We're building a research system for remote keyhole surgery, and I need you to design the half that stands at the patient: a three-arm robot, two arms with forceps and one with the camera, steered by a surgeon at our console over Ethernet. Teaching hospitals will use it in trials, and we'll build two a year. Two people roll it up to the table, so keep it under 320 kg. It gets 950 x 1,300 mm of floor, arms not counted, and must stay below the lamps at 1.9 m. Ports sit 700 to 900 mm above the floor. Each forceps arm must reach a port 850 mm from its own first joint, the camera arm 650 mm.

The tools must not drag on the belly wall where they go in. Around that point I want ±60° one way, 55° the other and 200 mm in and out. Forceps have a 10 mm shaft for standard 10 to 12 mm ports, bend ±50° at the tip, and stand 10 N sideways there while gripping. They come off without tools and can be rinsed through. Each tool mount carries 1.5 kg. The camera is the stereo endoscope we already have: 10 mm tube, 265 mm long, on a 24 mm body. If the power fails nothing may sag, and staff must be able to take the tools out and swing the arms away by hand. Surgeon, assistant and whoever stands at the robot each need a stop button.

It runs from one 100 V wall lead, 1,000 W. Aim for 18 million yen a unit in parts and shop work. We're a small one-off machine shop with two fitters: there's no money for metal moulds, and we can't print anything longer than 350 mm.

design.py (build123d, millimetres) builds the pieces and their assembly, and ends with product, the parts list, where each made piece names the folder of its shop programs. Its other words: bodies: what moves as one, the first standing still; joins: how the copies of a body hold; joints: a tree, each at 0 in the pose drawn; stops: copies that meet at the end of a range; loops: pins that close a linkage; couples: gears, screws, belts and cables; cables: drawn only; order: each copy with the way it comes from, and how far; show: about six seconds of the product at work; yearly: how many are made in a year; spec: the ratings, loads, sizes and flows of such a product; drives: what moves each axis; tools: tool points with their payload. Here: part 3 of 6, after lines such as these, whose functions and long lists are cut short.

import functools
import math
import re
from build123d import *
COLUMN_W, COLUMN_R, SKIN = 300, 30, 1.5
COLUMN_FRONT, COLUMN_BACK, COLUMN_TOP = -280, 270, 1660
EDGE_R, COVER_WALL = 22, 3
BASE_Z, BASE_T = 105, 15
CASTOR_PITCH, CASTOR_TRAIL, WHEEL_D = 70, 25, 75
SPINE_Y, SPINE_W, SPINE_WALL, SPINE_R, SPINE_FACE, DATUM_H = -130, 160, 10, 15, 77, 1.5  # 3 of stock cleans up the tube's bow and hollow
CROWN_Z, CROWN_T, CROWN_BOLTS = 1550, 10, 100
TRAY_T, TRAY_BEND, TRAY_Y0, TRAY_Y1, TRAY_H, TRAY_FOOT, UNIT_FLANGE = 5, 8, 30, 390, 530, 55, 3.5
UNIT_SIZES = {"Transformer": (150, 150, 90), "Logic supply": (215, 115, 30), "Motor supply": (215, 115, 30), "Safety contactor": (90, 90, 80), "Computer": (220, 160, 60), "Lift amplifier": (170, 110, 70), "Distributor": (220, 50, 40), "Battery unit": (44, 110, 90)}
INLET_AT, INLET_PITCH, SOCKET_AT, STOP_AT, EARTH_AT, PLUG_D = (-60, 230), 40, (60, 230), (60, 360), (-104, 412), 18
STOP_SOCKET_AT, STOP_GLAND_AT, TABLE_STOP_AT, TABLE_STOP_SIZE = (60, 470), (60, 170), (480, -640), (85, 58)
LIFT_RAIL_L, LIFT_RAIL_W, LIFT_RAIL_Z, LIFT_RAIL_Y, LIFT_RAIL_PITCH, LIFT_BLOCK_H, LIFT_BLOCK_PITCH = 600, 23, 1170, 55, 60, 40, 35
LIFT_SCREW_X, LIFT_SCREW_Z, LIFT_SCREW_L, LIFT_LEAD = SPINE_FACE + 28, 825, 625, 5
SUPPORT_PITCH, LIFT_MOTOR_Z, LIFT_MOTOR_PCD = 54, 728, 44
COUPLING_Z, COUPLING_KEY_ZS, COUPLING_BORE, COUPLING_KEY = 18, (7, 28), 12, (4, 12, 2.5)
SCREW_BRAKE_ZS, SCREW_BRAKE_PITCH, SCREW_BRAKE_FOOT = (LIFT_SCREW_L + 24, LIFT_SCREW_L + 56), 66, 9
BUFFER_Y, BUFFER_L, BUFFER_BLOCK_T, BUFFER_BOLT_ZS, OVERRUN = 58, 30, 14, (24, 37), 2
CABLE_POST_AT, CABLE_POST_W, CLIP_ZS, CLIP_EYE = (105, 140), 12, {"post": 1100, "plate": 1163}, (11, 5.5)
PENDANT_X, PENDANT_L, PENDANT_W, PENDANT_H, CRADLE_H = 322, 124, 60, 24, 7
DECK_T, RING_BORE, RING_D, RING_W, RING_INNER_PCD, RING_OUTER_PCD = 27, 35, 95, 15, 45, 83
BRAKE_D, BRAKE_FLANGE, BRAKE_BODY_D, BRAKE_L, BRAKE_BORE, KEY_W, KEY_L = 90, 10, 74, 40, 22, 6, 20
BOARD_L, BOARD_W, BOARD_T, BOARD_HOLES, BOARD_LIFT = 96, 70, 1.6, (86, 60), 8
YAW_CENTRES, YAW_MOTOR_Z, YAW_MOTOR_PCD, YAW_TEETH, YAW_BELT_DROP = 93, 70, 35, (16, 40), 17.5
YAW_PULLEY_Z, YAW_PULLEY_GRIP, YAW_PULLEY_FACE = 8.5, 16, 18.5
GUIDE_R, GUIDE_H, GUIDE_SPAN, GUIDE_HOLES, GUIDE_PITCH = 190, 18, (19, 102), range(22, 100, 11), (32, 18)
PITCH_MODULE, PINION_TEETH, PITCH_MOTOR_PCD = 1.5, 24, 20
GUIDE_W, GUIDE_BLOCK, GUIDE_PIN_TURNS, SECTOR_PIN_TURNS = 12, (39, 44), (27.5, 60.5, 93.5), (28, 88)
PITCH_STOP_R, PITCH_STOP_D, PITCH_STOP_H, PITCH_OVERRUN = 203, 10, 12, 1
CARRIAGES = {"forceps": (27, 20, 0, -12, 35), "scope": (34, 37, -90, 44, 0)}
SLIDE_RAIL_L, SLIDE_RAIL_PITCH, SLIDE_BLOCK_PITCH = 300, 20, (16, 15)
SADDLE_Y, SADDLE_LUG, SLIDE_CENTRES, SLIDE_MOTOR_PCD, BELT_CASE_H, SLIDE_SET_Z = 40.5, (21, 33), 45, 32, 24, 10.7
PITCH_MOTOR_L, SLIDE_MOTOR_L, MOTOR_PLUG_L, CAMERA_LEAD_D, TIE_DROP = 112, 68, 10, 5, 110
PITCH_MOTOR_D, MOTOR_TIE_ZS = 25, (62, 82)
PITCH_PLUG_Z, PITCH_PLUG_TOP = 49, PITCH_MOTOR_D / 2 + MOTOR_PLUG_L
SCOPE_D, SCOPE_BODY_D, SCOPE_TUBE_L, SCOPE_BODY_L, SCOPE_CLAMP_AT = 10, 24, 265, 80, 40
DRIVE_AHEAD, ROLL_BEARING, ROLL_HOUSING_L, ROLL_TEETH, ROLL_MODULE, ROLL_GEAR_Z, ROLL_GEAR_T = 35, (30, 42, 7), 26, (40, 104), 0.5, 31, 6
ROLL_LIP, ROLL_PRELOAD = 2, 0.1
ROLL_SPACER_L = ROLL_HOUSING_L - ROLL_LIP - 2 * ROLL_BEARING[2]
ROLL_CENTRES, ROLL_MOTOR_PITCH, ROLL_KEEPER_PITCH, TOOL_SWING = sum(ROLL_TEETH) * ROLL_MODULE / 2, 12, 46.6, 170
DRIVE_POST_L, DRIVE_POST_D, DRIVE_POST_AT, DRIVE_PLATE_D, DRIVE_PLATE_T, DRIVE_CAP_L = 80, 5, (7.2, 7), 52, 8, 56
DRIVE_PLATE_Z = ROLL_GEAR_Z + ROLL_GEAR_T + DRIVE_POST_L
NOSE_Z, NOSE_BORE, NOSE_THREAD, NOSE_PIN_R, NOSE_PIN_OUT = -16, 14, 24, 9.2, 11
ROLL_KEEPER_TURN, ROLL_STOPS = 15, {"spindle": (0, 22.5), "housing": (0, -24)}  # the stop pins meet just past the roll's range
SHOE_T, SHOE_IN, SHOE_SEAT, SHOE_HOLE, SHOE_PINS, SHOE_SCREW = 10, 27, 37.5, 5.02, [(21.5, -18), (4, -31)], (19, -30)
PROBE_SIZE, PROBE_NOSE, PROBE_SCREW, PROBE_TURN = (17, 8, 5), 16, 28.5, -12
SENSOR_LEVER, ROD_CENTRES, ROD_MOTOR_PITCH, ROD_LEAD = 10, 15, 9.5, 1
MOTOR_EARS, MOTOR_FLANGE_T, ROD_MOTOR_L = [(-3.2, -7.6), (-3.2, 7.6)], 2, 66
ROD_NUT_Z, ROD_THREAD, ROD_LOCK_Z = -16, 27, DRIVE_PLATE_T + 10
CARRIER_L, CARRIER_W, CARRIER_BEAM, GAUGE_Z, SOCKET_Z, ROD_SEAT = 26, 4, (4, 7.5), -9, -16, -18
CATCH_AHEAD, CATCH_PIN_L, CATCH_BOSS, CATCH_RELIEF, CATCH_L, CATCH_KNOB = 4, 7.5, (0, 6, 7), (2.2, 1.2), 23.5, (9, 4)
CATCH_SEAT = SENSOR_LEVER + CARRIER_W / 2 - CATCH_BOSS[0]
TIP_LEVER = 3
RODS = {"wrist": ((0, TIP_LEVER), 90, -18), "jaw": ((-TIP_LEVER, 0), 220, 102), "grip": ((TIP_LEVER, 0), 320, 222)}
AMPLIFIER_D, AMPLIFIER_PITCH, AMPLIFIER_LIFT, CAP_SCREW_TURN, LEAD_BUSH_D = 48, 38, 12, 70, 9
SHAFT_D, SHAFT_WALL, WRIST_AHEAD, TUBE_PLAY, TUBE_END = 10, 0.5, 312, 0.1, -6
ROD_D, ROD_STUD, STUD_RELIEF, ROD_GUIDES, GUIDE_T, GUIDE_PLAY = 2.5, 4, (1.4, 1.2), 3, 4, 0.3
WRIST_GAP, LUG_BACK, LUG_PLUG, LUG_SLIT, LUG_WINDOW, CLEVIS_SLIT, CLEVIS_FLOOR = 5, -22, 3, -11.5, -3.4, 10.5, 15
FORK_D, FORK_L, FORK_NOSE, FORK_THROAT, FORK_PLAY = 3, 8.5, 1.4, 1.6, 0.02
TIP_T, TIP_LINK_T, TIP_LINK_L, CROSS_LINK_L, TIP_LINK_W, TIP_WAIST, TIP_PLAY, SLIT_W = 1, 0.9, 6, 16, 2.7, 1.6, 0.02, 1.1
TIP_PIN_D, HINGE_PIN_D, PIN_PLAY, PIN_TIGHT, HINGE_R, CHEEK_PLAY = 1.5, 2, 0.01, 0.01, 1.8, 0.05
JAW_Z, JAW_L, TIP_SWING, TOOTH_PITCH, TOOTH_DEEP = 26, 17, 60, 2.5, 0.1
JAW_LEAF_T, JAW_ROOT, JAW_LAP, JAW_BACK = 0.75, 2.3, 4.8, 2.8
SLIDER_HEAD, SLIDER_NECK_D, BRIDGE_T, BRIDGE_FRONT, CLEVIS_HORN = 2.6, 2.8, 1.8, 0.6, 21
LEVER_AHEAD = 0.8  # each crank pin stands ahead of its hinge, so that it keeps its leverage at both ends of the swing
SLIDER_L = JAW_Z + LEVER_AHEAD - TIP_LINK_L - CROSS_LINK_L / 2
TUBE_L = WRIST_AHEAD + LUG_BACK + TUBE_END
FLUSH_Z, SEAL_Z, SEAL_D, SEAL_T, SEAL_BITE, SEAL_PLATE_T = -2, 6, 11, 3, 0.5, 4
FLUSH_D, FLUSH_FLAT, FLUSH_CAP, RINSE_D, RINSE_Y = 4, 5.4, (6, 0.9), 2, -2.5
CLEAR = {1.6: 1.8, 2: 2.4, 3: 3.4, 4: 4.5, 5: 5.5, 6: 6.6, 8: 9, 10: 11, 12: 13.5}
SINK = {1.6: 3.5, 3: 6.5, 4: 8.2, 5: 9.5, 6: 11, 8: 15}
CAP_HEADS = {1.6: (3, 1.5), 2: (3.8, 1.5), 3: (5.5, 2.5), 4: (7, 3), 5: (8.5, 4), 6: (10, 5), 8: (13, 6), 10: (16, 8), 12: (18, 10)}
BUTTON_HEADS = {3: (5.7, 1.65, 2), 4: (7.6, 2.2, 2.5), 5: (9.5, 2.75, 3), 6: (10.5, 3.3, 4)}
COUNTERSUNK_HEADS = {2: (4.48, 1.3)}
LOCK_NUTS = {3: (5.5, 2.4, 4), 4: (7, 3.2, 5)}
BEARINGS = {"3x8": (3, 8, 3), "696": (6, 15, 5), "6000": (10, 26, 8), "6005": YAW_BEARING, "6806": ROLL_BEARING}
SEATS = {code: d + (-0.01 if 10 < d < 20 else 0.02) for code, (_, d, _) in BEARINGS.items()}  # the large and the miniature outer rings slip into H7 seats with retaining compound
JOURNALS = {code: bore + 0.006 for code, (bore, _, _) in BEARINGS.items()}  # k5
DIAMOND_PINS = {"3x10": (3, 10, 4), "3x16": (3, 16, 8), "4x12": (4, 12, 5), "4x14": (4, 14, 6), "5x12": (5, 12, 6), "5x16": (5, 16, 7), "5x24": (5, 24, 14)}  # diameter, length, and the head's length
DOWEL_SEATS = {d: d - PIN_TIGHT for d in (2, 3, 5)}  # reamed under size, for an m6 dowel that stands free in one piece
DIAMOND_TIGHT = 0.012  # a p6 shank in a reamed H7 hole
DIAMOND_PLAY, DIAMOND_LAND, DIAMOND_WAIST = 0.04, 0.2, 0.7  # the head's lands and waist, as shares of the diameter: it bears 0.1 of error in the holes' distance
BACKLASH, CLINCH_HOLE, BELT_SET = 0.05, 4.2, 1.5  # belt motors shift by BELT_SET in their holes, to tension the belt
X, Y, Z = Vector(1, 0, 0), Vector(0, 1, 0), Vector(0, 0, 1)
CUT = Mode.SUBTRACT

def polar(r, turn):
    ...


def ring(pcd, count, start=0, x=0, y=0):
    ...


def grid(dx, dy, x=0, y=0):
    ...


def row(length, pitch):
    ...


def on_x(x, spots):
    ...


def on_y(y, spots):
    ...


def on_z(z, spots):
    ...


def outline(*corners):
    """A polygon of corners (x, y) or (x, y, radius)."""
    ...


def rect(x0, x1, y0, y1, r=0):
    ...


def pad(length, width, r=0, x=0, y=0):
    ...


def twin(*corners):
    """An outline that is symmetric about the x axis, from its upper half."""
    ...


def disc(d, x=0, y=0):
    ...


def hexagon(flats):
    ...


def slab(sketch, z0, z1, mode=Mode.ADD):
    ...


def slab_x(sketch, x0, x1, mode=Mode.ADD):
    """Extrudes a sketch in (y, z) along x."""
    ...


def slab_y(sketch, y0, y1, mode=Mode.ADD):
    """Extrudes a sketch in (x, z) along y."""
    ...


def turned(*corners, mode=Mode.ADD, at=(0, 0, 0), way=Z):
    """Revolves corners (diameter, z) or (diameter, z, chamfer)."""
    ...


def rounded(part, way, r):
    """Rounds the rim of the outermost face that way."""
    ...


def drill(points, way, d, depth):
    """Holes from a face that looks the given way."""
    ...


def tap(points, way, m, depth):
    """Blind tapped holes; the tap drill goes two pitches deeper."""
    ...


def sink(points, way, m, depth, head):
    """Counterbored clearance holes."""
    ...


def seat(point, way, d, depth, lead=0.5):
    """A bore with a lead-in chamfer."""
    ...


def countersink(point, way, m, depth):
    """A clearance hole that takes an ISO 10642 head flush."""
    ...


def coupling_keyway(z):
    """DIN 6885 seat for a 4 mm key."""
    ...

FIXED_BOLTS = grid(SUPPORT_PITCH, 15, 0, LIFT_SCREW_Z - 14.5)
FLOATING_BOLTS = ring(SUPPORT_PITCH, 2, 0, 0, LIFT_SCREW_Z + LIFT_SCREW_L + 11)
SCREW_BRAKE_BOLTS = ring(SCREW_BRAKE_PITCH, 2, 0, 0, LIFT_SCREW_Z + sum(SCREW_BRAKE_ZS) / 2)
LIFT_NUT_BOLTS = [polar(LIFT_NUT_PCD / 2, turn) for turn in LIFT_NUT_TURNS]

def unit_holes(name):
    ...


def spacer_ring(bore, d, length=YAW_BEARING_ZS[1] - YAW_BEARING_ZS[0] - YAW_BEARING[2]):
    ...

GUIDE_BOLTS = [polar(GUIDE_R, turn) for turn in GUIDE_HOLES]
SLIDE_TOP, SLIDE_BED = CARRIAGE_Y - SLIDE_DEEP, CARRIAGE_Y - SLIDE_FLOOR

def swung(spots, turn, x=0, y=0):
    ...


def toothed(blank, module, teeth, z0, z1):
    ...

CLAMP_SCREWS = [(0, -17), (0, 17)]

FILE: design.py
def make_scope_clamp():
    rail = CARRIAGES["scope"][3]
    with BuildPart() as clamp:
        slab_x(outline((SADDLE_Y, rail + 10), (SADDLE_Y - 11, rail + 10), (SADDLE_Y - 11, 29, 5), (18, 22, 5), (0.5, 22), (0.5, -22), (15, -22, 5), (35, 20, 10), (35, rail - 10, 3.5), (SADDLE_Y, rail - 10)), -12, 12)
        slab_x(disc(SCOPE_BODY_D), -12, 12, CUT)
        drill(on_y(SADDLE_Y, grid(*SLIDE_BLOCK_PITCH, 0, rail)), Y, 3.2, 11)
        tap(on_y(0.5, CLAMP_SCREWS), -Y, 4, 9)
    return clamp.part


def make_clamp_cap():
    with BuildPart() as cap:
        slab_x(twin((-16, 23, 1), (-0.5, 23)), -8, 8)
        slab_x(disc(SCOPE_BODY_D), -8, 8, CUT)
        sink(on_y(-16, CLAMP_SCREWS), -Y, 4, 16, 4)
    return cap.part


# ======================================================================== Forceps drive

ROD_SCREWS = {name: swung([(SENSOR_LEVER, 0)], turn, *spot)[0] for name, (spot, turn, _) in RODS.items()}
ROD_MOTORS = {name: swung([(ROD_CENTRES, 0)], turn, *ROD_SCREWS[name])[0] for name, (_, _, turn) in RODS.items()}
DRIVE_POSTS = [swung([DRIVE_POST_AT], turn, *ROD_SCREWS[name])[0] for name, (_, turn, _) in RODS.items()]
ROLL_FACE = (ROLL_GEAR_Z, ROLL_GEAR_Z + ROLL_GEAR_T)
SHOE_BOLTS = grid(*SLIDE_BLOCK_PITCH[::-1], CARRIAGES["forceps"][3], DRIVE_AHEAD)


def make_far_tool_shoe():
    """It stays on the saddle. The drive sits on its two pins from the rear, held by one thumb screw, so that drive and forceps are drawn out of the port by hand."""
    rail, step, flank = CARRIAGES["forceps"][3], SLIDE_TOP - SKIN - 2, SHOE_IN + 0.5
    with BuildPart() as shoe:
        slab(outline((step, 0, 2), (20, 0), (-3, -20), (-3, -37, 4), (step, -37, 8)), -SHOE_T, 0)
        slab(disc(46), -SHOE_T, 0, CUT)  # the lock ring passes here
        slab(rect(flank, SADDLE_Y, rail - 10, rail + 10), 0, DRIVE_AHEAD + 12)
        drill(on_z(0, SHOE_PINS[:1]), Z, DOWEL_SEATS[5], SHOE_T)
        drill(on_z(0, SHOE_PINS[1:]), Z, 5, SHOE_T)
        drill(on_z(0, [SHOE_SCREW]), Z, CLEAR[4], SHOE_T)
        drill(on_z(0, [polar(PROBE_SCREW, PROBE_TURN)]), Z, 3, SHOE_T)
        sink(on_x(flank, SHOE_BOLTS), -X, 3, SADDLE_Y - flank, SHOE_SEAT - flank)
    return shoe.part


def make_near_tool_shoe():
    with BuildPart() as shoe:
        add(make_far_tool_shoe())
        mirror(about=Plane.YZ, mode=Mode.REPLACE)
    return shoe.part


def make_far_roll_housing():
    top = ROLL_CENTRES + 12
    with BuildPart() as housing:
        slab(outline((-27, -27, 24), (-2, -37, 8), (SHOE_IN, -37, 8), (SHOE_IN, 18, 14), (12, 30, 8), (12, top, 6), (-12, top, 6), (-12, 30, 8), (-27, 18, 20)), 0, ROLL_HOUSING_L)
        seat((0, 0, ROLL_HOUSING_L), Z, SEATS["6806"], ROLL_HOUSING_L - ROLL_LIP, 0.3)
        tap(on_z(ROLL_HOUSING_L, ring(ROLL_KEEPER_PITCH, 2, ROLL_KEEPER_TURN)), Z, 3, 7.5)
        drill([(0, 0, 0)], -Z, 38.5, ROLL_HOUSING_L)
        drill([(0, ROLL_CENTRES, 0)], -Z, 17, ROLL_HOUSING_L - 4)
        drill([(0, ROLL_CENTRES, ROLL_HOUSING_L)], Z, 7, 4)
        drill(on_z(ROLL_HOUSING_L, ring(ROLL_MOTOR_PITCH, 2, 0, 0, ROLL_CENTRES)), Z, CLEAR[2], 4)
        drill(on_z(ROLL_HOUSING_L, [ROLL_STOPS["housing"]]), Z, 3, 5.5)
        for spot in on_z(0, SHOE_PINS):
            seat(spot, -Z, SHOE_HOLE, ROLL_HOUSING_L)
        tap(on_z(0, [SHOE_SCREW]), -Z, 4, 12)
    return housing.part


def make_near_roll_housing():
    with BuildPart() as housing:
        add(make_far_roll_housing())
        mirror(about=Plane.YZ, mode=Mode.REPLACE)
    return housing.part


def make_outer_roll_spacer():
    return spacer_ring(38.5, ROLL_BEARING[1] - 0.1, ROLL_SPACER_L)


def make_inner_roll_spacer():
    """It is lapped shorter than the outer one by the pair's end play and a little more: the lock ring then preloads the bearings back to back, with 150 N."""
    return spacer_ring(ROLL_BEARING[0] + 0.2, 33.4, ROLL_SPACER_L - ROLL_PRELOAD)


def roll_spindle_blank():
    (a, b), d = ROLL_FACE, ROLL_MODULE * (ROLL_TEETH[1] + 2)
    with BuildPart() as blank:
        turned((NOSE_BORE, NOSE_Z, 0.6), (NOSE_THREAD, NOSE_Z, 0.7), (NOSE_THREAD, -6), (JOURNALS["6806"], -6, 0.7), (JOURNALS["6806"], ROLL_HOUSING_L), (33, ROLL_HOUSING_L), (33, a), (d, a), (d, b), (NOSE_BORE, b, 0.3))
        drill(on_z(b, DRIVE_POSTS), Z, 3, ROLL_GEAR_T)
        drill([(NOSE_PIN_R, 0, NOSE_Z)], -Z, 2.1, NOSE_PIN_OUT + 1)
        drill(on_z(b, [ROLL_STOPS["spindle"]]), Z, DOWEL_SEATS[3], ROLL_GEAR_T)
    return blank.part

def make_roll_spindle():
    return toothed(roll_spindle_blank(), ROLL_MODULE, ROLL_TEETH[1], *ROLL_FACE)


def roll_pinion_blank():
    (a, b), d = ROLL_FACE, ROLL_MODULE * (ROLL_TEETH[0] + 2)
    with BuildPart() as blank:
        turned((3, a), (d, a), (d, b), (9, b), (9, b + 5, 0.3), (3, b + 5))
        drill([(4.5, 0, b + 2.5)], X, 2, 4)
    return blank.part


def make_roll_pinion():
    return toothed(roll_pinion_blank(), ROLL_MODULE, ROLL_TEETH[0], *ROLL_FACE)


def make_lock_ring():
    with BuildPart() as nut:
        turned((ROLL_BEARING[0], -6), (44, -6, 1), (44, -0.5, 0.3), (33, -0.5), (33, ROLL_LIP + ROLL_PRELOAD), (ROLL_BEARING[0], ROLL_LIP + ROLL_PRELOAD))
        drill(on_z(-6, ring(37, 2)), -Z, 2.7, 3)  # for a pin spanner
    return nut.part


def make_union_nut():
    with BuildPart() as nut:
        turned((15, NOSE_Z - 6, 0.3), (30, NOSE_Z - 6, 1.5), (30, NOSE_Z + 7, 0.5), (NOSE_THREAD, NOSE_Z + 7), (NOSE_THREAD, NOSE_Z - 1), (NOSE_THREAD - 1, NOSE_Z - 1), (NOSE_THREAD - 1, NOSE_Z - 3), (15, NOSE_Z - 3))
        for spot in ring(38, 8):  # finger flutes
            slab(disc(10, *spot), NOSE_Z - 6, NOSE_Z + 1, CUT)
    return nut.part


def make_motor_plate():
    t, d, width = DRIVE_PLATE_T, SEATS["3x8"], BEARINGS["3x8"][2]
    with BuildPart() as plate:
        slab(disc(DRIVE_PLATE_D), 0, t)
        sink(on_z(t, DRIVE_POSTS), Z, 3, t, 3.5)
        drill([(0, 0, t)], Z, LEAD_BUSH_D, t)
        drill(on_z(t, ROD_SCREWS.values()), Z, 6.5, t)
        drill(on_z(t, ROD_SCREWS.values()), Z, d, width)
        drill(on_z(0, ROD_SCREWS.values()), -Z, d, width)
        for name, (_, _, turn) in RODS.items():  # each motor slides in slots along its belt
            along = Pos(*ROD_MOTORS[name]) * Rot(0, 0, turn)
            slab(along * pad(4.3 + BELT_SET, 4.3, 4.3 / 2), 0, t, CUT)
            for spots, width, top in ((ring(ROD_MOTOR_PITCH, 2, 90), SINK[1.6], 2), (MOTOR_EARS, CLEAR[2], t)):
                for spot in spots:
                    slab(along * pad(width + BELT_SET, width, width / 2, *spot), 0, top, CUT)
        for x, y in ring(DRIVE_PLATE_D, 3, CAP_SCREW_TURN):
            tap([(x, y, t / 2)], Vector(x, y).normalized(), 2, 5.5)
    return plate.part


def make_motor_flange():
    """It carries a rod motor under the plate. Its ears stand clear of pulleys and belts, so that their screws are tightened with the belt drawn taut."""
    x, y = MOTOR_EARS[1]
    with BuildPart() as flange:
        slab(twin((x - 2.3, y + 2.3, 2.3), (x + 2.3, y + 2.3, 2.3), (4.5, 4, 3)), -MOTOR_FLANGE_T, 0)
        drill([(0, 0, 0)], Z, 4.3, MOTOR_FLANGE_T)
        drill(on_z(0, ring(ROD_MOTOR_PITCH, 2, 90)), Z, CLEAR[1.6], MOTOR_FLANGE_T)
        drill(on_z(0, MOTOR_EARS), Z, 2, MOTOR_FLANGE_T)
    return flange.part


def make_rod_carrier():
    """It slides on a post, and joins the ball nut, at the origin, by a gauged beam to the rod's socket, on the x axis. The socket's floor brings the rod's eye in line with the catch screw."""
    (a, b), w, guide = CARRIER_BEAM, CARRIER_W / 2, -Vector(DRIVE_POST_AT)
    (face, boss_w, boss_h), catch_z = CATCH_BOSS, ROD_SEAT - CATCH_AHEAD
    with BuildPart() as carrier:
        slab(Rot(0, 0, math.degrees(math.atan2(guide.Y, guide.X))) * rect(0, guide.length, -4, 4), -6, 0)
        slab(disc(9), -6, 0)
        slab(disc(8, guide.X, guide.Y), -CARRIER_L, 0)
        slab_y(outline((a, 0), (a, -CARRIER_L), (SENSOR_LEVER, -CARRIER_L), (SENSOR_LEVER, SOCKET_Z), (b, SOCKET_Z), (b, 0)), -w, w)
        slab(disc(CARRIER_W, SENSOR_LEVER), -CARRIER_L, SOCKET_Z)
        slab(rect(face, a + 2, -boss_w / 2, boss_w / 2), -CARRIER_L, boss_h - CARRIER_L)
        drill([(0, 0, 0)], Z, 6, 6)  # M6 x 0.5 for the nut's nose
        drill([guide], Z, DRIVE_POST_D, CARRIER_L)
        seat((SENSOR_LEVER, 0, -CARRIER_L), -Z, ROD_D + 0.1, CARRIER_L + ROD_SEAT + 0.1, 0.4)
        tap([(face, 0, catch_z)], -X, 3, CATCH_SEAT - CATCH_PIN_L + 1)
        drill([(face, 0, catch_z)], -X, TIP_PIN_D + PIN_PLAY, CATCH_SEAT)
    return carrier.part


def make_catch_screw(pin_d=TIP_PIN_D):
    """Its ground pin, whose tip is the origin, crosses the rod's eye and both walls of the socket: 95 MPa in the eye at 310 N. Its collar is tightened on the carrier, and seven turns free the rod."""
    (root, relief), (knob_d, knob_h) = CATCH_RELIEF, CATCH_KNOB
    with BuildPart() as screw:
        turned((0, 0), (pin_d, 0, (pin_d - 1) / 2), (pin_d, CATCH_PIN_L), (3, CATCH_PIN_L, 0.3), (3, CATCH_SEAT - relief), (root, CATCH_SEAT - relief), (root, CATCH_SEAT),
               (5, CATCH_SEAT), (5, CATCH_L), (knob_d, CATCH_L, 0.4), (knob_d, CATCH_L + knob_h), (0, CATCH_L + knob_h))
        for spot in ring(knob_d + 2.5, 6):  # finger flutes
            slab(disc(4, *spot), CATCH_L, CATCH_L + knob_h, CUT)
    return screw.part


def make_lead_bush():
    with BuildPart() as bush:
        turned((7, 0), (LEAD_BUSH_D - 0.06, 0, 0.3), (LEAD_BUSH_D - 0.06, DRIVE_PLATE_T), (11, DRIVE_PLATE_T), (11, DRIVE_PLATE_T + 1.5, 0.3), (7, DRIVE_PLATE_T + 1.5))
    return bush.part


def make_drive_cap():
    """Its screws lie flush, since it rolls close past the belt case when the tool is drawn back."""
    with BuildPart() as cap:
        turned((DRIVE_PLATE_D + 0.06, 0, 0.4), (DRIVE_PLATE_D + 3, 0, 0.3), (DRIVE_PLATE_D + 3, DRIVE_CAP_L, 2), (12, DRIVE_CAP_L), (12, DRIVE_CAP_L - 6), (DRIVE_PLATE_D + 0.06, DRIVE_CAP_L - 6))  # M12 x 1.5 cable gland
        drill(on_z(DRIVE_CAP_L, ring(AMPLIFIER_PITCH, 2)), Z, 3, 6)
        for x, y in ring(DRIVE_PLATE_D + 3, 3, CAP_SCREW_TURN):
            countersink((x, y, DRIVE_PLATE_T / 2), Vector(x, y).normalized(), 2, 4)
    return cap.part


def make_amplifier_board():
    with BuildPart() as board:
        slab(disc(AMPLIFIER_D), 0, BOARD_T)
        drill(on_z(BOARD_T, ring(AMPLIFIER_PITCH, 2)), Z, 3.2, BOARD_T)
    return board.part


# ======================================================================== Forceps

# Every pin of the tip is held on both sides of its link. At the peak torques a rod carries 310 N at most: 90 MPa of shear in a pin, 290 MPa beside an eye.
# Forks and sliders keep their eyes inside their bores, so that a cross link, 44 degrees askew at most, would jam only at a friction near 1.
# Both jaws have their cranks on the same side: to grip, one rod pushes and the other pulls, so that the cross links' moments on the bent wrist cancel.
# Of the rated grip on a needle, 0.02 N m is left at 60 degrees of bend, and 0.16 with the jaws at the end of their swing; 10 N at the tip asks 0.43 at most.
TIP_RODS = {name: (-x, y) for name, ((x, y), _, _) in RODS.items()}
ROD_EYES = {name: LEVER_AHEAD - TIP_LINK_L if name == "wrist" else -CROSS_LINK_L / 2 for name in RODS}
ROD_END = -WRIST_AHEAD - DRIVE_PLATE_Z - ROD_NUT_Z - ROD_SEAT
TUBE_BORE, PIN_EYE, LINK_SLOT = SHAFT_D - 2 * SHAFT_WALL, TIP_LINK_W / 2, TIP_T + 2 * TIP_PLAY
PLUG_IN_TUBE, HUB_END = TUBE_BORE - TUBE_PLAY, SEAL_Z + SEAL_T + SEAL_PLATE_T
TIP_PIN_SEAT, HINGE_PIN_SEAT = TIP_PIN_D - PIN_TIGHT, HINGE_PIN_D - PIN_TIGHT
CLEVIS_CHEEK = (LINK_SLOT / 2, 1.45)
LUG_CHEEK = (CLEVIS_CHEEK[1] + CHEEK_PLAY, TIP_LEVER - SLIT_W / 2)
JAW_LINK_Y = (TIP_PLAY + LINK_SLOT) / 2 + JAW_LEAF_T
JAW_HUB_W = LINK_SLOT + 2 * JAW_LEAF_T
JAW_HALF = JAW_LINK_Y + JAW_HUB_W / 2
SLIDER_LAND = SLIDER_L - SLIDER_HEAD
CLEVIS_W = 8
TIP_PINS = {"Tip pin": (TIP_PIN_D, 2.6), "Crank pin": (TIP_PIN_D, 2.5), "Wrist pin": (HINGE_PIN_D, 4.8), "Jaw pin": (HINGE_PIN_D, CLEVIS_W)}


def rod_ways(z, d, depth):
    drill(on_z(z, TIP_RODS.values()), Z, d, depth)


def rod_notches(width, z0, z1):
    """Ways for the rods, open to the rim, which the tube closes."""
    for x, y in TIP_RODS.values():
        slab(Pos(x, y) * Rot(0, 0, math.degrees(math.atan2(y, x))) * twin((-width / 2, width / 2, width / 2), (SHAFT_D / 2, width / 2)), z0, z1, CUT)


def link_slits(z0, z1):
    """The cross links swing out through these as the wrist bends."""
    for s in (-1, 1):
        slab(pad(SLIT_W, SHAFT_D, 0, s * TIP_LEVER), z0, z1, CUT)


def make_forceps_tube():
    with BuildPart() as tube:
        turned((TUBE_BORE, 0), (SHAFT_D, 0), (SHAFT_D, TUBE_L), (TUBE_BORE, TUBE_L))
    return tube.part


def make_forceps_hub():
    """Its pilot and then its dowel find the spindle before the rods reach their sockets."""
    with BuildPart() as hub:
        turned((0, SEAL_Z - 4), (TUBE_BORE, SEAL_Z - 4), (TUBE_BORE, TUBE_END), (SHAFT_D + TUBE_PLAY, TUBE_END), (SHAFT_D + TUBE_PLAY, NOSE_Z - 14), (NOSE_BORE, NOSE_Z - 14, 0.5), (NOSE_BORE, NOSE_Z - 3),
               (22.6, NOSE_Z - 3), (22.6, NOSE_Z), (NOSE_BORE - 0.05, NOSE_Z), (NOSE_BORE - 0.05, HUB_END, 0.7), (SEAL_D, HUB_END, 0.3), (SEAL_D, SEAL_Z), (0, SEAL_Z))
        rod_ways(SEAL_Z, ROD_D + 0.1, 4)
        drill([(NOSE_PIN_R, 0, NOSE_Z)], Z, DOWEL_SEATS[2], 3)
        slab_y(pad(NOSE_BORE, FLUSH_CAP[0] + 1, y=FLUSH_Z), -FLUSH_FLAT, -NOSE_BORE / 2, CUT)
        drill([(0, -FLUSH_FLAT, FLUSH_Z)], -Y, FLUSH_D, 3)  # flush port for a Luer tip: the rinse runs from the seal down the tube and out at the wrist
    return hub.part


def make_rod_seal():
    """It keeps gas and fluid out of the drive; it is 0.2 tight on the rods and in the hub."""
    with BuildPart() as seal:
        slab(disc(SEAL_D + 0.2), 0, SEAL_T)
        rod_ways(SEAL_T, ROD_D - 0.2, SEAL_T)
    return seal.part


def make_seal_plate():
    """Pressed in flush, its rim bites the edge of the seal; the recess leaves the rubber room."""
    d, recess, floor = SEAL_D + 0.04, 9.2, 0.3
    with BuildPart() as plate:
        turned((0, floor), (recess, floor), (recess, -SEAL_BITE), (d, -SEAL_BITE, 0.2), (d, SEAL_PLATE_T, 0.3), (0, SEAL_PLATE_T))
        rod_ways(SEAL_PLATE_T, ROD_D + GUIDE_PLAY, SEAL_PLATE_T)
    return plate.part


def make_rod_guide():
    with BuildPart() as guide:
        slab(disc(PLUG_IN_TUBE), 0, GUIDE_T)
        rod_notches(ROD_D + GUIDE_PLAY, 0, GUIDE_T)
        drill([(0, RINSE_Y, GUIDE_T)], Z, RINSE_D, GUIDE_T)  # for the rinse
    return guide.part


def rod_length(name):
    return ROD_EYES[name] - FORK_L - ROD_END


def rod(name):
    """An M2 stud for its fork in front; a point and the eye for its catch screw behind. The fork's end is lapped until, screwed home, the eye faces that screw."""
    end = -rod_length(name)
    with BuildPart() as bar:
        turned((0, end), (ROD_D, end, 0.6), (ROD_D, 0), (STUD_RELIEF[0], 0), STUD_RELIEF, (2, STUD_RELIEF[1]), (2, ROD_STUD, 0.2), (0, ROD_STUD))
        drill([(ROD_D / 2, 0, end + CATCH_AHEAD)], X, TIP_PIN_D + PIN_PLAY, ROD_D)
    return bar.part


def make_wrist_rod():
    return rod("wrist")


def make_push_rod():
    return rod("jaw")


def make_rod_fork():
    with BuildPart() as fork:
        slab(disc(FORK_D), -FORK_L, FORK_NOSE)
        slab(pad(LINK_SLOT, FORK_D), -FORK_THROAT, FORK_NOSE, CUT)
        drill([(FORK_D / 2, 0, 0)], X, TIP_PIN_SEAT, FORK_D)
        tap([(0, 0, -FORK_L)], -Z, 2, ROD_STUD + 0.7)
    return fork.part


def slider_shank(d):
    """The ground shank, forked behind for its cross link."""
    slab(disc(d), -FORK_NOSE, SLIDER_LAND)
    slab(pad(LINK_SLOT, d), -FORK_NOSE, FORK_THROAT, CUT)
    drill([(d / 2, 0, 0)], X, TIP_PIN_SEAT, d)


def make_jaw_slider(d=FORK_D):
    """Its head stands aside, in the plane of its jaw's crank."""
    with BuildPart() as slider:
        slider_shank(d)
        slab(disc(SLIDER_NECK_D), SLIDER_LAND, SLIDER_L - FORK_THROAT)
        slab(pad(TIP_LINK_W, JAW_HUB_W, y=JAW_LINK_Y), SLIDER_LAND, SLIDER_L + FORK_NOSE)
        slab(pad(FORK_D, LINK_SLOT, y=JAW_LINK_Y), SLIDER_L - FORK_THROAT, SLIDER_L + FORK_NOSE, CUT)
        drill([(0, JAW_HALF, SLIDER_L)], Y, TIP_PIN_SEAT, JAW_HUB_W)
    return slider.part


def make_grip_slider(d=FORK_D):
    """A bridge carries its head across to the other slider's side; its shank is guided over twice that offset."""
    x, front = 2 * TIP_LEVER, SLIDER_L + BRIDGE_FRONT
    heel, flanks = x - FORK_D / 2 - 0.3, (-JAW_HALF, JAW_HUB_W - JAW_HALF)
    with BuildPart() as slider:
        slider_shank(d)
        slab(disc(SLIDER_NECK_D), SLIDER_LAND, front)
        slab(outline((0, BRIDGE_T / 2), (0, -BRIDGE_T / 2), (2.6, -BRIDGE_T / 2, 0.6), (2.6, flanks[0]), (heel, flanks[0]), (heel, BRIDGE_T / 2)), SLIDER_LAND, front)
        slab(rect(heel, x, *flanks), SLIDER_L - FORK_NOSE, front)
        slab(rect(x - PIN_EYE, x + PIN_EYE, *flanks), SLIDER_L - FORK_NOSE, SLIDER_L + FORK_NOSE)
        slab(pad(x, LINK_SLOT, LINK_SLOT / 2, heel + x / 2 + 0.1, -JAW_LINK_Y), SLIDER_L - FORK_NOSE, SLIDER_L + FORK_NOSE, CUT)
        drill([(x, -JAW_HALF, SLIDER_L)], -Y, TIP_PIN_SEAT, JAW_HUB_W)
    return slider.part


def make_wrist_lug():
    """Of cold-drawn bar, which welds to the tube and yields at 400 MPa; its cheeks carry 260 with all three rods at their peak."""
    plug, half = LUG_BACK - LUG_PLUG, 2.5
    with BuildPart() as lug:
        turned((0, plug), (PLUG_IN_TUBE, plug), (PLUG_IN_TUBE, LUG_BACK), (SHAFT_D, LUG_BACK), (SHAFT_D, -WRIST_GAP), (0, -WRIST_GAP))
        rod_ways(-WRIST_GAP, FORK_D + FORK_PLAY, -WRIST_GAP - LUG_BACK)
        rod_notches(FORK_D + 0.2, plug, LUG_BACK)
        drill([(0, RINSE_Y, -WRIST_GAP)], Z, RINSE_D, -WRIST_GAP - plug)  # the rinse leaves here, over the wrist's links: 1.3 l/min at 2 bar
        link_slits(LUG_SLIT, -WRIST_GAP)
        for s in (-1, 1):
            slab_x(outline((-half, -WRIST_GAP), (half, -WRIST_GAP), (half, half, half), (-half, half, half)), *[s * x for x in LUG_CHEEK])
        slab_x(rect(-1.6, 1.6, -WRIST_GAP - 0.6, LUG_WINDOW, 0.6), -SHAFT_D / 2, SHAFT_D / 2, CUT)  # the forks' noses run under the cheeks
        drill([(SHAFT_D / 2, 0, 0)], X, HINGE_PIN_D + PIN_PLAY, SHAFT_D)
        for s in (-1, 1):  # the forks' pins go in here
            drill([(s * SHAFT_D / 2, 0, ROD_EYES["jaw"])], X * s, TIP_PIN_D + 0.1, SHAFT_D / 2 - TIP_LEVER)
    return lug.part


def crank_leaf(*ahead):
    """A hinge's hub at the origin with its crank eye out along x and LEVER_AHEAD above the axis, closed by the corners ahead."""
    return outline((-HINGE_R, -HINGE_R, HINGE_R), (0.3, -HINGE_R, HINGE_R), (TIP_LEVER + PIN_EYE, -0.5, PIN_EYE), *ahead)


def make_clevis():
    with BuildPart() as clevis:
        slab(disc(SHAFT_D), WRIST_GAP, CLEVIS_FLOOR)
        slab(disc(SHAFT_D) & rect(-SHAFT_D, FORK_D / 2 - TIP_LEVER + 0.1, -SHAFT_D, SHAFT_D), CLEVIS_FLOOR, CLEVIS_HORN)  # it guides the grip slider
        slab(rect(-TIP_LEVER, 0, -BRIDGE_T / 2 - 0.1, BRIDGE_T / 2 + 0.1), CLEVIS_FLOOR, CLEVIS_HORN, CUT)
        drill([(s * TIP_LEVER, 0, CLEVIS_HORN) for s in (-1, 1)], Z, FORK_D + FORK_PLAY, CLEVIS_HORN - WRIST_GAP)
        link_slits(WRIST_GAP, CLEVIS_SLIT)
        for s in (-1, 1):
            slab_x(crank_leaf((TIP_LEVER + PIN_EYE, WRIST_GAP), (-HINGE_R, WRIST_GAP)), *[s * x for x in CLEVIS_CHEEK])
            slab_y(outline((-2.5, CLEVIS_FLOOR), (2.5, CLEVIS_FLOOR), (2.5, JAW_Z + 2.5, 2.5), (-2.5, JAW_Z + 2.5, 2.5)), s * (JAW_HALF + TIP_PLAY), s * CLEVIS_W / 2)
        drill([(CLEVIS_CHEEK[1], 0, 0)], X, HINGE_PIN_SEAT, 2 * CLEVIS_CHEEK[1])
        drill([(CLEVIS_CHEEK[1], TIP_LEVER, LEVER_AHEAD)], X, TIP_PIN_SEAT, 2 * CLEVIS_CHEEK[1])
        drill([(0, CLEVIS_W / 2, JAW_Z)], Y, HINGE_PIN_SEAT, CLEVIS_W)
    return clevis.part


def jaw_half(s):
    """A jaw whose blade lies on the side s of x, and its forked hub on the side s of y; the two lap like scissors. The two rows of teeth are staggered, so that each gap faces a land."""
    heel = [(0, JAW_ROOT), (0, HINGE_R), (-HINGE_R, HINGE_R, HINGE_R)] if s > 0 else [(-HINGE_R, JAW_ROOT)]
    hub = (s * (JAW_HALF - JAW_HUB_W), s * JAW_HALF)
    with BuildPart() as jaw:
        slab_y(crank_leaf((TIP_LEVER + PIN_EYE, JAW_ROOT, PIN_EYE), *heel), *hub)
        slab(pad(SHAFT_D, LINK_SLOT, y=s * JAW_LINK_Y), -JAW_ROOT, JAW_ROOT, CUT)
        slab_y(outline((0 if s > 0 else JAW_BACK / 2, JAW_ROOT), (s * JAW_BACK, JAW_ROOT), (s * JAW_BACK, JAW_LAP), (0, JAW_LAP)), *hub)
        slab_y(outline((0, JAW_LAP), (s * JAW_BACK, JAW_LAP), (s * 1.3, JAW_L, 1), (0, JAW_L)), -JAW_HALF, JAW_HALF)
        for edge in (-1, 1):
            for z in row(20, TOOTH_PITCH):
                slab_x(pad(2 * JAW_HALF, 1.1, 0.55, s * edge * JAW_HALF, 10.8 + z + edge * TOOTH_PITCH / 4), 0, s * TOOTH_DEEP, CUT)
        drill([(0, JAW_HALF, 0)], Y, HINGE_PIN_D + PIN_PLAY, 2 * JAW_HALF)
        drill([(TIP_LEVER, JAW_HALF, LEVER_AHEAD)], Y, TIP_PIN_SEAT, 2 * JAW_HALF)
    return jaw.part


def make_jaw():
    return jaw_half(1)


def make_grip_jaw():
    return jaw_half(-1)


def eyed_link(length):
    with BuildPart() as link:
        slab(rect(0, length, -TIP_WAIST / 2, TIP_WAIST / 2), 0, TIP_LINK_T)  # the waist clears the hinge's pin
        for x in (0, length):
            slab(disc(TIP_LINK_W, x), 0, TIP_LINK_T)
            drill([(x, 0, TIP_LINK_T)], Z, TIP_PIN_D + PIN_PLAY, TIP_LINK_T)
    return link.part


def make_tip_link():
    return eyed_link(TIP_LINK_L)


def make_cross_link():
    return eyed_link(CROSS_LINK_L)


# ======================================================================== Bought parts


def make_screw(m, length):
    """ISO 4762."""
    head, key = CAP_HEADS[m]
    with BuildPart() as screw:
        turned((0, -length), (m, -length), (m, 0), (head, 0), (head, m), (0, m))
        slab(hexagon(key), 0.45 * m, m, CUT)
    return screw.part


def make_button_screw(m, length):
    """ISO 7380."""
    head, high, key = BUTTON_HEADS[m]
    with BuildPart() as screw:
        turned((0, -length), (m, -length), (m, 0), (head, 0), (head, 0.25 * high), (1.3 * key, high), (0, high))
        slab(hexagon(key), 0.4 * high, high, CUT)
    return screw.part


def make_flange_screw(m, length):
    """ISO 7380-2."""
    with BuildPart() as screw:
        add(make_button_screw(m, length))
        slab(disc(2.3 * m), 0, 0.2 * m)
    return screw.part


def make_countersunk_screw(m, length):
    """ISO 10642."""
    head, key = COUNTERSUNK_HEADS[m]
    with BuildPart() as screw:
        turned((0, -length), (m, -length), (m, (m - head) / 2), (head, 0), (0, 0))
        slab(hexagon(key), -0.4 * m, 0, CUT)
    return screw.part


def make_set_screw(m, length):
    """ISO 4026."""
    with BuildPart() as screw:
        turned((0, -length), (m, -length, 0.12 * m), (m, 0), (0, 0))
        slab(hexagon(m / 2), -0.4 * length, 0, CUT)
    return screw.part


def make_dowel(d, length):
    """ISO 2338."""
    with BuildPart() as pin:
        turned((0, 0), (d, 0, 0.1 * d), (d, length, 0.1 * d), (0, length))
    return pin.part


def make_diamond_pin(size):
    """A round shank, and a head that is relieved along x, so that it bears on two lands only."""
    d, length, head = DIAMOND_PINS[size]
    shank_d, head_d, land, waist = d + DIAMOND_TIGHT, d - DIAMOND_PLAY, DIAMOND_LAND * d / 2, DIAMOND_WAIST * d / 2
    corner = math.sqrt(head_d**2 / 4 - land**2)
    with BuildPart() as pin:
        turned((0, 0), (shank_d, 0, 0.1 * d), (shank_d, length - head), (head_d, length - head), (head_d, length, 0.15 * d), (0, length))
        for s in (-1, 1):
            slab(outline((s * waist, 0), (s * (2 * land - waist), 2 * corner), (s * d, 2 * corner), (s * d, -2 * corner), (s * (2 * land - waist), -2 * corner)), length - head, length, CUT)
    return pin.part


def make_stop_pin(d, length):
    """ISO 8734, in the middle of its tolerance m6."""
    return make_dowel(d + 0.01, length)


def make_tip_pin(name):
    return make_dowel(*TIP_PINS[name])


def make_thumb_screw():
    """DIN 464, M4 x 20; its knurl is left off."""
    with BuildPart() as screw:
        turned((0, -20), (4, -20), (4, 0), (8, 0), (8, 6), (16, 6, 0.4), (16, 9.5, 0.4), (0, 9.5))
    return screw.part


def make_spring_pin(d, length):
    """ISO 8752, as it sits in its hole; free, it is 0.5 larger. Its slot faces -y."""
    wall, taper, slot = 1, 1, 0.6
    with BuildPart() as pin:
        with Locations((0, 0, -length / 2)):
            Cylinder(d / 2, length)
            chamfer(pin.edges().filter_by(GeomType.CIRCLE), taper, 0.5 * wall)
            Cylinder(d / 2 - wall, length, mode=CUT)
        with Locations((0, -d / 2, -length / 2)):
            Box(slot, d, length, mode=CUT)
    return pin.part


def tube_part(bore, d, z0, z1):
    with BuildPart() as tube:
        turned((bore, z0), (d, z0), (d, z1), (bore, z1))
    return tube.part


def make_inner_ring(code):
    bore, d, width = BEARINGS[code]
    return tube_part(bore, bore + 0.32 * (d - bore), 0, width)


def make_outer_ring(code):
    bore, d, width = BEARINGS[code]
    return tube_part(bore + 0.32 * (d - bore) + 0.1, d, 0, width)


def hex_nut(m, flats, high):
    with BuildPart() as nut:
        slab(hexagon(flats), 0, high)
        drill([(0, 0, high)], Z, m, high)
    return nut.part


def make_lock_nut(m):
    """ISO 10511."""
    flats, high, over_all = LOCK_NUTS[m]
    with BuildPart() as nut:
        add(hex_nut(m, flats, high))
        add(tube_part(m, 0.9 * flats, high, over_all))
    return nut.part


def make_clinch_nut():
    with BuildPart() as nut:
        turned((3, -0.9), (CLINCH_HOLE, -0.9), (CLINCH_HOLE, 0), (6.3, 0), (6.3, 1.5), (3, 1.5))
    return nut.part


def make_flush_nut():
    with BuildPart() as nut:
        turned((3, 0), (CLINCH_HOLE, 0), (CLINCH_HOLE, SKIN), (3, SKIN))
    return nut.part


def make_foot_nut():
    return hex_nut(16, 24, 8)


def make_socket_nut():
    return hex_nut(16, 19, 3)


def make_key():
    """DIN 6885 A, 6 x 6 x 20; x = 0 is its bed."""
    with BuildPart() as key:
        slab_x(pad(KEY_W, KEY_L, KEY_W / 2), 0, KEY_W)
    return key.part


def make_coupling_key():
    """DIN 6885 A, 4 x 4 x 12; x = 0 is its bed."""
    width, length, _ = COUPLING_KEY
    with BuildPart() as key:
        slab_x(pad(width, length, width / 2), 0, width)
    return key.part


def make_lift_buffer():
    with BuildPart() as buffer:
        turned((0, 12), (6, 12), (6, 0), (20, 0), (20, -BUFFER_L, 2), (0, -BUFFER_L))
    return buffer.part


def make_pitch_stop():
    return tube_part(4.2, PITCH_STOP_D, 0, PITCH_STOP_H)


def make_cable_clip():
    """The cable runs along x; the cushion squeezes its jacket by 0.2."""
    with BuildPart() as clip:
        slab(rect(-5, 5, -5, CLIP_EYE[0], 1), 0, 1.5)
        slab_x(disc(10, *CLIP_EYE), -5, 5)
        slab_x(disc(6.8, *CLIP_EYE), -5, 5, CUT)
        drill([(0, 0, 1.5)], Z, CLEAR[4], 1.5)
    return clip.part


def standoff(m, flats, length, stud):
    with BuildPart() as spacer:
        slab(hexagon(flats), 0, length)
        slab(disc(m), -stud, 0)
        drill([(0, 0, length)], Z, m, min(length - 1, 3 * m))
    return spacer.part


CAP_SPACER_L = COLUMN_TOP - COVER_WALL - CROWN_Z - CROWN_T


def make_cap_spacer():
    return standoff(5, 8, CAP_SPACER_L, 8)


def make_board_spacer():
    return standoff(3, 5.5, BOARD_LIFT, 6)


def make_amplifier_spacer():
    """It leaves 10 under the gland, in which the tool cable's cores fan out to their plugs."""
    return standoff(3, 5.5, AMPLIFIER_LIFT, 6)


def make_drive_post():
    d = DRIVE_POST_D - 0.04
    with BuildPart() as shaft:
        turned((0, -6), (3, -6), (3, 0), (d, 0), (d, DRIVE_POST_L, 0.3), (3, DRIVE_POST_L), (3, DRIVE_POST_L - 9), (0, DRIVE_POST_L - 9))
        for s in (-1, 1):
            slab(pad(2, 6, 0, 3 * s), 3, 11, CUT)  # spanner flats
    return shaft.part


def make_castor_fork():
    axle = WHEEL_D / 2 - BASE_Z
    with BuildPart() as fork:
        slab(pad(90, 90, 8), -4, 0)
        slab(disc(68), -18, -4)
        for s in (-1, 1):
            slab_y(outline((-16, -18), (CASTOR_TRAIL - 8, axle - 9, 5), (CASTOR_TRAIL + 12, axle - 9, 5), (16, -18)), s * 14, s * 17)
        slab_y(disc(8, CASTOR_TRAIL, axle), -19, 19)
        slab(rect(10, 78, -12, 12, 4), -22, -18)  # brake pedal
        drill(on_z(0, grid(CASTOR_PITCH, CASTOR_PITCH)), Z, CLEAR[8], 4)
    return fork.part


def make_castor_wheel():
    with BuildPart() as wheel:
        turned((8.1, -13.8), (WHEEL_D, -13.8, 4), (WHEEL_D, 13.8, 4), (8.1, 13.8))
    return wheel.part


def make_levelling_foot():
    with BuildPart() as foot:
        turned((0, 0), (60, 0), (60, 8), (24, 20), (16, 20), (16, 140), (0, 140))
        slab(hexagon(22), 20, 30)
    return foot.part


def tray_unit(name):
    """A case with two screw flanges and a terminal strip on top."""
    width, height, depth = UNIT_SIZES[name]
    with BuildPart() as unit:
        slab(pad(width + 28, height - 10, 3), 0, UNIT_FLANGE)
        slab(pad(width, height, 2), 0, depth)
        slab(pad(width - 20, 10, 0, 0, height / 2 + 5), 6, 24)
        drill(on_z(0, unit_holes(name)), -Z, CLEAR[4], UNIT_FLANGE)
    return unit.part


def make_mains_inlet():
    with BuildPart() as inlet:
        slab(pad(48, 58, 5), 0, 3)
        slab(pad(27, 47, 2), -28, 0)
        slab(pad(23, 16, 3, 0, -10), -12, 3, CUT)
        slab(pad(19, 12, 1, 0, 14), 3, 6)
        drill(on_z(3, ring(INLET_PITCH, 2)), Z, CLEAR[3], 3)
    return inlet.part


def make_console_socket():
    with BuildPart() as socket:
        turned((0, -12), (16, -12), (16, 0), (20, 0), (20, 4), (15, 4), (15, 13), (11, 13), (11, 5), (0, 5))
    return socket.part


def make_stop_button():
    with BuildPart() as button:
        turned((0, -45), (21, -45), (21, -14), (22, -14), (22, 0), (30, 0), (30, 10), (22, 10), (22, 18), (40, 18), (40, 30, 5), (0, 30))
    return button.part


def make_stop_ring():
    return tube_part(22, 29, 0, 6)


def make_table_stop():
    width, high = TABLE_STOP_SIZE
    with BuildPart() as case:
        slab(pad(width, width, 10), 0, high)
        rounded(case, Z, 5)
    return case.part


def make_table_stop_head():
    z = TABLE_STOP_SIZE[1]
    with BuildPart() as head:
        turned((0, z), (45, z), (45, z + 18), (90, z + 18), (90, z + 40, 12), (0, z + 40))
    return head.part


def make_gland_nut():
    return hex_nut(12, 17, 5)


def make_gland():
    with BuildPart() as gland:
        turned((6.2, -8), (12, -8), (12, 0), (16, 0), (16, 16, 3), (6.2, 16))
        slab(hexagon(16) - disc(6.2), 0, 4)
    return gland.part


def make_pendant():
    with BuildPart() as case:
        slab_x(rect(-PENDANT_W / 2, PENDANT_W / 2, 0, PENDANT_H, 7), -PENDANT_L / 2, PENDANT_L / 2)
    return case.part


def make_pendant_cap():
    with BuildPart() as cap:
        slab_x(rect(-PENDANT_W / 2 - 1, PENDANT_W / 2 + 1, -1, PENDANT_H + 1, 8), PENDANT_L / 2, PENDANT_L / 2 + 9)
        rounded(cap, X, 4)
    return cap.part


def make_pendant_boot():
    with BuildPart() as boot:
        slab_x(rect(-PENDANT_W / 2 - 1, PENDANT_W / 2 + 1, -3, PENDANT_H + 2, 10), -PENDANT_L / 2 - 42, -PENDANT_L / 2)
        rounded(boot, -X, 8)
        turned((0, 0), (20, 0), (11, 14), (0, 14), at=(-PENDANT_L / 2 - 40, 0, PENDANT_H / 2), way=-X)
    return boot.part


def make_pendant_keys():
    with BuildPart() as keys:
        slab(pad(96, 40, 4), PENDANT_H, PENDANT_H + 0.5)
        for spot in grid(70, 20) + grid(24, 20):
            slab(disc(13, *spot), PENDANT_H, PENDANT_H + 2)
    return keys.part


def make_release_button():
    with BuildPart() as button:
        turned((0, -30), (14, -30), (14, -11), (16, -11), (16, 0), (22, 0), (22, 7, 2), (0, 7))
    return button.part


def make_override_switch():
    """Its key lies below its rim, so that nothing that brushes past presses it."""
    with BuildPart() as switch:
        turned((0, -32), (14, -32), (14, -11), (16, -11), (16, 0), (19, 0), (19, 2, 1), (12, 2), (12, 0.5), (0, 0.5))
    return switch.part


def rail_section(width, high, play=0):
    w, waist = width / 2 + play, 0.38 * width + play
    half = [(w, -play), (w, 0.45 * high), (waist, 0.6 * high), (w, 0.8 * high), (w, high + play)]
    return outline(*half, *[(-y, z) for y, z in reversed(half)])


def guide_rail(length, width, high, pitch, hole, head, head_depth):
    with BuildPart() as rail:
        slab_x(rail_section(width, high), -length / 2, length / 2)
        drill([(x, 0, high) for x in row(length, pitch)], Z, hole, high)
        drill([(x, 0, high) for x in row(length, pitch)], Z, head, head_depth)
    return rail.part


def guide_block(length, width, gap, top, rail, holes, m, depth):
    with BuildPart() as block:
        slab(pad(length, width), gap, top)
        slab_x(rail_section(*rail, 0.05), -length, length, CUT)
        drill(on_z(top, holes), Z, m, depth)
    return block.part


def make_lift_rail():
    return guide_rail(LIFT_RAIL_L, LIFT_RAIL_W, 22, LIFT_RAIL_PITCH, 7, 11, 9)


def make_lift_block():
    return guide_block(84, 48, 5.5, LIFT_BLOCK_H, (LIFT_RAIL_W, 22), grid(LIFT_BLOCK_PITCH, LIFT_BLOCK_PITCH), 6, 8)


def make_slide_rail():
    return guide_rail(SLIDE_RAIL_L, 9, 6.5, SLIDE_RAIL_PITCH, 3.5, 6, 3.5)


def make_slide_runner():
    return guide_block(40, 20, 2, 10, (9, 6.5), grid(*SLIDE_BLOCK_PITCH), 3, 3)


GUIDE_MID = sum(GUIDE_SPAN) / 2


def curved_rail(span, play=0, mode=Mode.ADD):
    revolve(Rot(0, 0, -span / 2) * (Plane.XZ * (Pos(GUIDE_R, 0) * rail_section(GUIDE_W, 11, play))), Axis.Z, span, mode=mode)

def make_pitch_rail():
    with BuildPart() as rail:
        curved_rail(GUIDE_SPAN[1] - GUIDE_SPAN[0])
        drill(on_z(11, swung(GUIDE_BOLTS, -GUIDE_MID)), Z, 3.5, 11)
        drill(on_z(11, swung(GUIDE_BOLTS, -GUIDE_MID)), Z, 6, 5)
    return rail.part


def make_pitch_block():
    with BuildPart() as block:
        slab(pad(*GUIDE_BLOCK, 0, GUIDE_R), 3, GUIDE_H)
        curved_rail(20, 0.06, CUT)
        drill(on_z(GUIDE_H, grid(*GUIDE_PITCH, GUIDE_R)), Z, 4, 5)
    return block.part


def make_lift_screw():
    top = SCREW_BRAKE_ZS[1] - 2
    with BuildPart() as screw:
        turned((0, -60), (12, -60), (12, -40), (15, -40), (15, 0), (20, 0), (20, LIFT_SCREW_L), (15, LIFT_SCREW_L), (15, LIFT_SCREW_L + 18), (12, LIFT_SCREW_L + 18), (12, top), (0, top))
        slab(rect(4.8, 12, -12, 12), SCREW_BRAKE_ZS[0], top, CUT)
        coupling_keyway(LIFT_MOTOR_Z + COUPLING_Z + COUPLING_KEY_ZS[1] - LIFT_SCREW_Z)
    return screw.part


def make_lift_nut():
    with BuildPart() as nut:
        slab(disc(58) & pad(44, 60), -10, 0)
        slab(disc(36), 0, 41)
        drill([(0, 0, 41)], Z, 20, 51)
        drill(on_z(0, LIFT_NUT_BOLTS), Z, CLEAR[6], 10)
    return nut.part


def screw_support(z0, z1, bolts):
    foot = SPINE_FACE - LIFT_SCREW_X
    with BuildPart() as support:
        slab(twin((foot, 35), (10, 35), (10, 20), (20, 20)), z0, z1)
        drill([(0, 0, z1)], Z, 24.1, z1 - z0)
        sink([(10, y, z - LIFT_SCREW_Z) for y, z in bolts], X, 6, 40, 9)
    return support.part


def make_fixed_support():
    return screw_support(-28, -1, FIXED_BOLTS)


def make_fixed_sleeve():
    """The inner rings of the angular contact pair, with their lock nut."""
    with BuildPart() as sleeve:
        turned((15, -39), (28, -39), (28, -28.1), (24, -28.1), (24, -0.9), (28, -0.9), (28, 0), (15, 0))
    return sleeve.part


def make_floating_support():
    return screw_support(LIFT_SCREW_L + 1, LIFT_SCREW_L + 21, FLOATING_BOLTS)


def make_floating_sleeve():
    return tube_part(15, 24, LIFT_SCREW_L, LIFT_SCREW_L + 15)


def make_screw_brake():
    foot, (a, b) = SPINE_FACE - LIFT_SCREW_X, SCREW_BRAKE_ZS
    with BuildPart() as brake:
        slab(rect(foot, foot + SCREW_BRAKE_FOOT, -41, 41), a, b)
        slab(disc(50), a, b)
        turned((0, a), (20.2, a), (20.2, a + 6), (40.2, a + 6), (40.2, a + 10), (20.2, a + 10), (20.2, b), (0, b), mode=CUT)
        drill([(foot, y, z - LIFT_SCREW_Z) for y, z in SCREW_BRAKE_BOLTS], -X, CLEAR[6], SCREW_BRAKE_FOOT)
    return brake.part


def make_screw_brake_rotor():
    a = SCREW_BRAKE_ZS[0]
    with BuildPart() as rotor:
        slab(disc(20), a + 1, a + 18)
        slab(disc(40), a + 6, a + 10)
        slab(disc(12) & rect(-6, 4.8, -6, 6), a, a + 18, CUT)
    return rotor.part


def make_coupling():
    width, _, depth = COUPLING_KEY
    with BuildPart() as coupling:
        add(tube_part(COUPLING_BORE, 30, 0, 35))
        slab(rect(0, COUPLING_BORE / 2 + width - depth + 0.3, -width / 2, width / 2), 0, 35, CUT)
        drill([(15, 0, z) for z in COUPLING_KEY_ZS], X, 4, 7.5)
    return coupling.part


def motor_case(sections, pilot, shaft, holes, m, depth):
    """A motor behind its face z = 0, from sections (sketch, length), with its pilot, tapped holes and the bore in which its shaft turns."""
    with BuildPart() as case:
        z = 0
        for sketch, length in sections:
            slab(sketch, z - length, z)
            z -= length
        slab(disc(pilot), 0, 1)
        drill([(0, 0, 1)], Z, shaft + 0.1, 11.1)
        drill(on_z(0, holes), Z, m, depth)
    return case.part


def motor_shaft(d, length, flat_from=3):
    """It has a flat, a tenth of its diameter deep, on the +x side."""
    with BuildPart() as shaft:
        slab(disc(d), -10, length)
        slab(rect(0.4 * d, d, -d, d), flat_from, length, CUT)
    return shaft.part


def make_lift_motor():
    return motor_case([(pad(52, 52, 5), 60), (pad(40, 40, 4), 125)], 32, 12, ring(LIFT_MOTOR_PCD, 4, 45), 4, 10)


def make_lift_motor_shaft():
    with BuildPart() as shaft:
        slab(disc(COUPLING_BORE), -10, 34)
        coupling_keyway(COUPLING_Z + COUPLING_KEY_ZS[0])
    return shaft.part


def make_yaw_motor():
    return motor_case([(disc(42), 60), (disc(39), 3), (disc(40), 60)], 26, 10, ring(YAW_MOTOR_PCD, 4, 45), 3, 8)


def make_yaw_motor_brake():
    with BuildPart() as brake:
        turned((0, -171), (39, -171), (39, -159), (36, -159), (36, -156), (39, -156), (39, -123), (0, -123))
    return brake.part


def make_yaw_motor_encoder():
    with BuildPart() as encoder:
        slab(twin((-26, 15, 3), (0, 20, 20), (20, 20, 16)), -190, -171)
    return encoder.part


YAW_SHAFT_L = YAW_PULLEY_Z + YAW_PULLEY_GRIP - 0.5


def make_yaw_motor_shaft():
    with BuildPart() as shaft:
        add(motor_shaft(10, YAW_SHAFT_L, YAW_PULLEY_Z))
        drill([(0, 0, YAW_SHAFT_L)], Z, 5, 13)
    return shaft.part


def make_pitch_motor():
    return motor_case([(disc(26), 38), (disc(PITCH_MOTOR_D), 52), (disc(27), 22)], 13, 6, ring(PITCH_MOTOR_PCD, 3, 60), 3, 5)


def make_angle_motor():
    with BuildPart() as case:
        add(motor_case([(pad(36, 36, 2), 34)], 13, 6, ring(PITCH_MOTOR_PCD, 3, 60), 3, 5))
        turned((0, 0), (36, 0), (36, 8), (32, 8), (32, 48), (26, 48), (26, 108), (0, 108), at=(0, 18, -17), way=Y)
        slab_y(pad(42, 32, 4, 3, -17), 126, 160)
    return case.part


def make_pitch_motor_shaft():
    return motor_shaft(6, 14)


def make_angle_motor_shaft():
    return motor_shaft(6, 14)


def make_slide_motor():
    return motor_case([(pad(40, 40, 5), 44), (pad(38, 38, 9), 24)], 22, 5, ring(SLIDE_MOTOR_PCD, 4, 45), 3, 6)


def motor_plug(back):
    """A keyed and latched nylon plug in a motor's back."""
    with BuildPart() as plug:
        slab(pad(20, 11, 1), -back - MOTOR_PLUG_L, -back)
        slab(pad(5, 3, 0, y=7), 2 - back - MOTOR_PLUG_L, -back)
    return plug.part


def make_pitch_motor_plug():
    """It stands on the motor's side, ahead of the ties: with the head tilted, the motor's back passes close under the boom."""
    with BuildPart() as plug:
        slab_x(pad(11, 20, 1, y=-PITCH_PLUG_Z), 0, PITCH_PLUG_TOP)
        slab_x(pad(3, 5, 0, 7, -PITCH_PLUG_Z), 0, PITCH_PLUG_TOP - 2)
        slab(disc(PITCH_MOTOR_D), -PITCH_MOTOR_L, 0, CUT)
    return plug.part


def make_slide_motor_plug():
    return motor_plug(SLIDE_MOTOR_L)


def make_slide_motor_shaft():
    return motor_shaft(5, 21)


def make_roll_motor():
    return motor_case([(disc(16), 52)], 7, 3, ring(ROLL_MOTOR_PITCH, 2), 2, 5)


def make_roll_motor_shaft():
    return motor_shaft(3, 20)


def make_rod_motor():
    return motor_case([(disc(13), ROD_MOTOR_L)], 4.2, 3, ring(ROD_MOTOR_PITCH, 2, 90), 1.6, 3.5)


def make_rod_motor_shaft():
    return motor_shaft(3, 18 + MOTOR_FLANGE_T)


def make_joint_outer_ring():
    with BuildPart() as outer:
        turned((66.1, -RING_W), (RING_D, -RING_W, 0.6), (RING_D, 0, 0.6), (66.1, 0))
        drill(on_z(0, ring(RING_OUTER_PCD, 8, 22.5)), Z, 4.5, RING_W)
        drill(on_z(0, ring(RING_OUTER_PCD, 8, 22.5)), Z, 8, 4.4)
    return outer.part
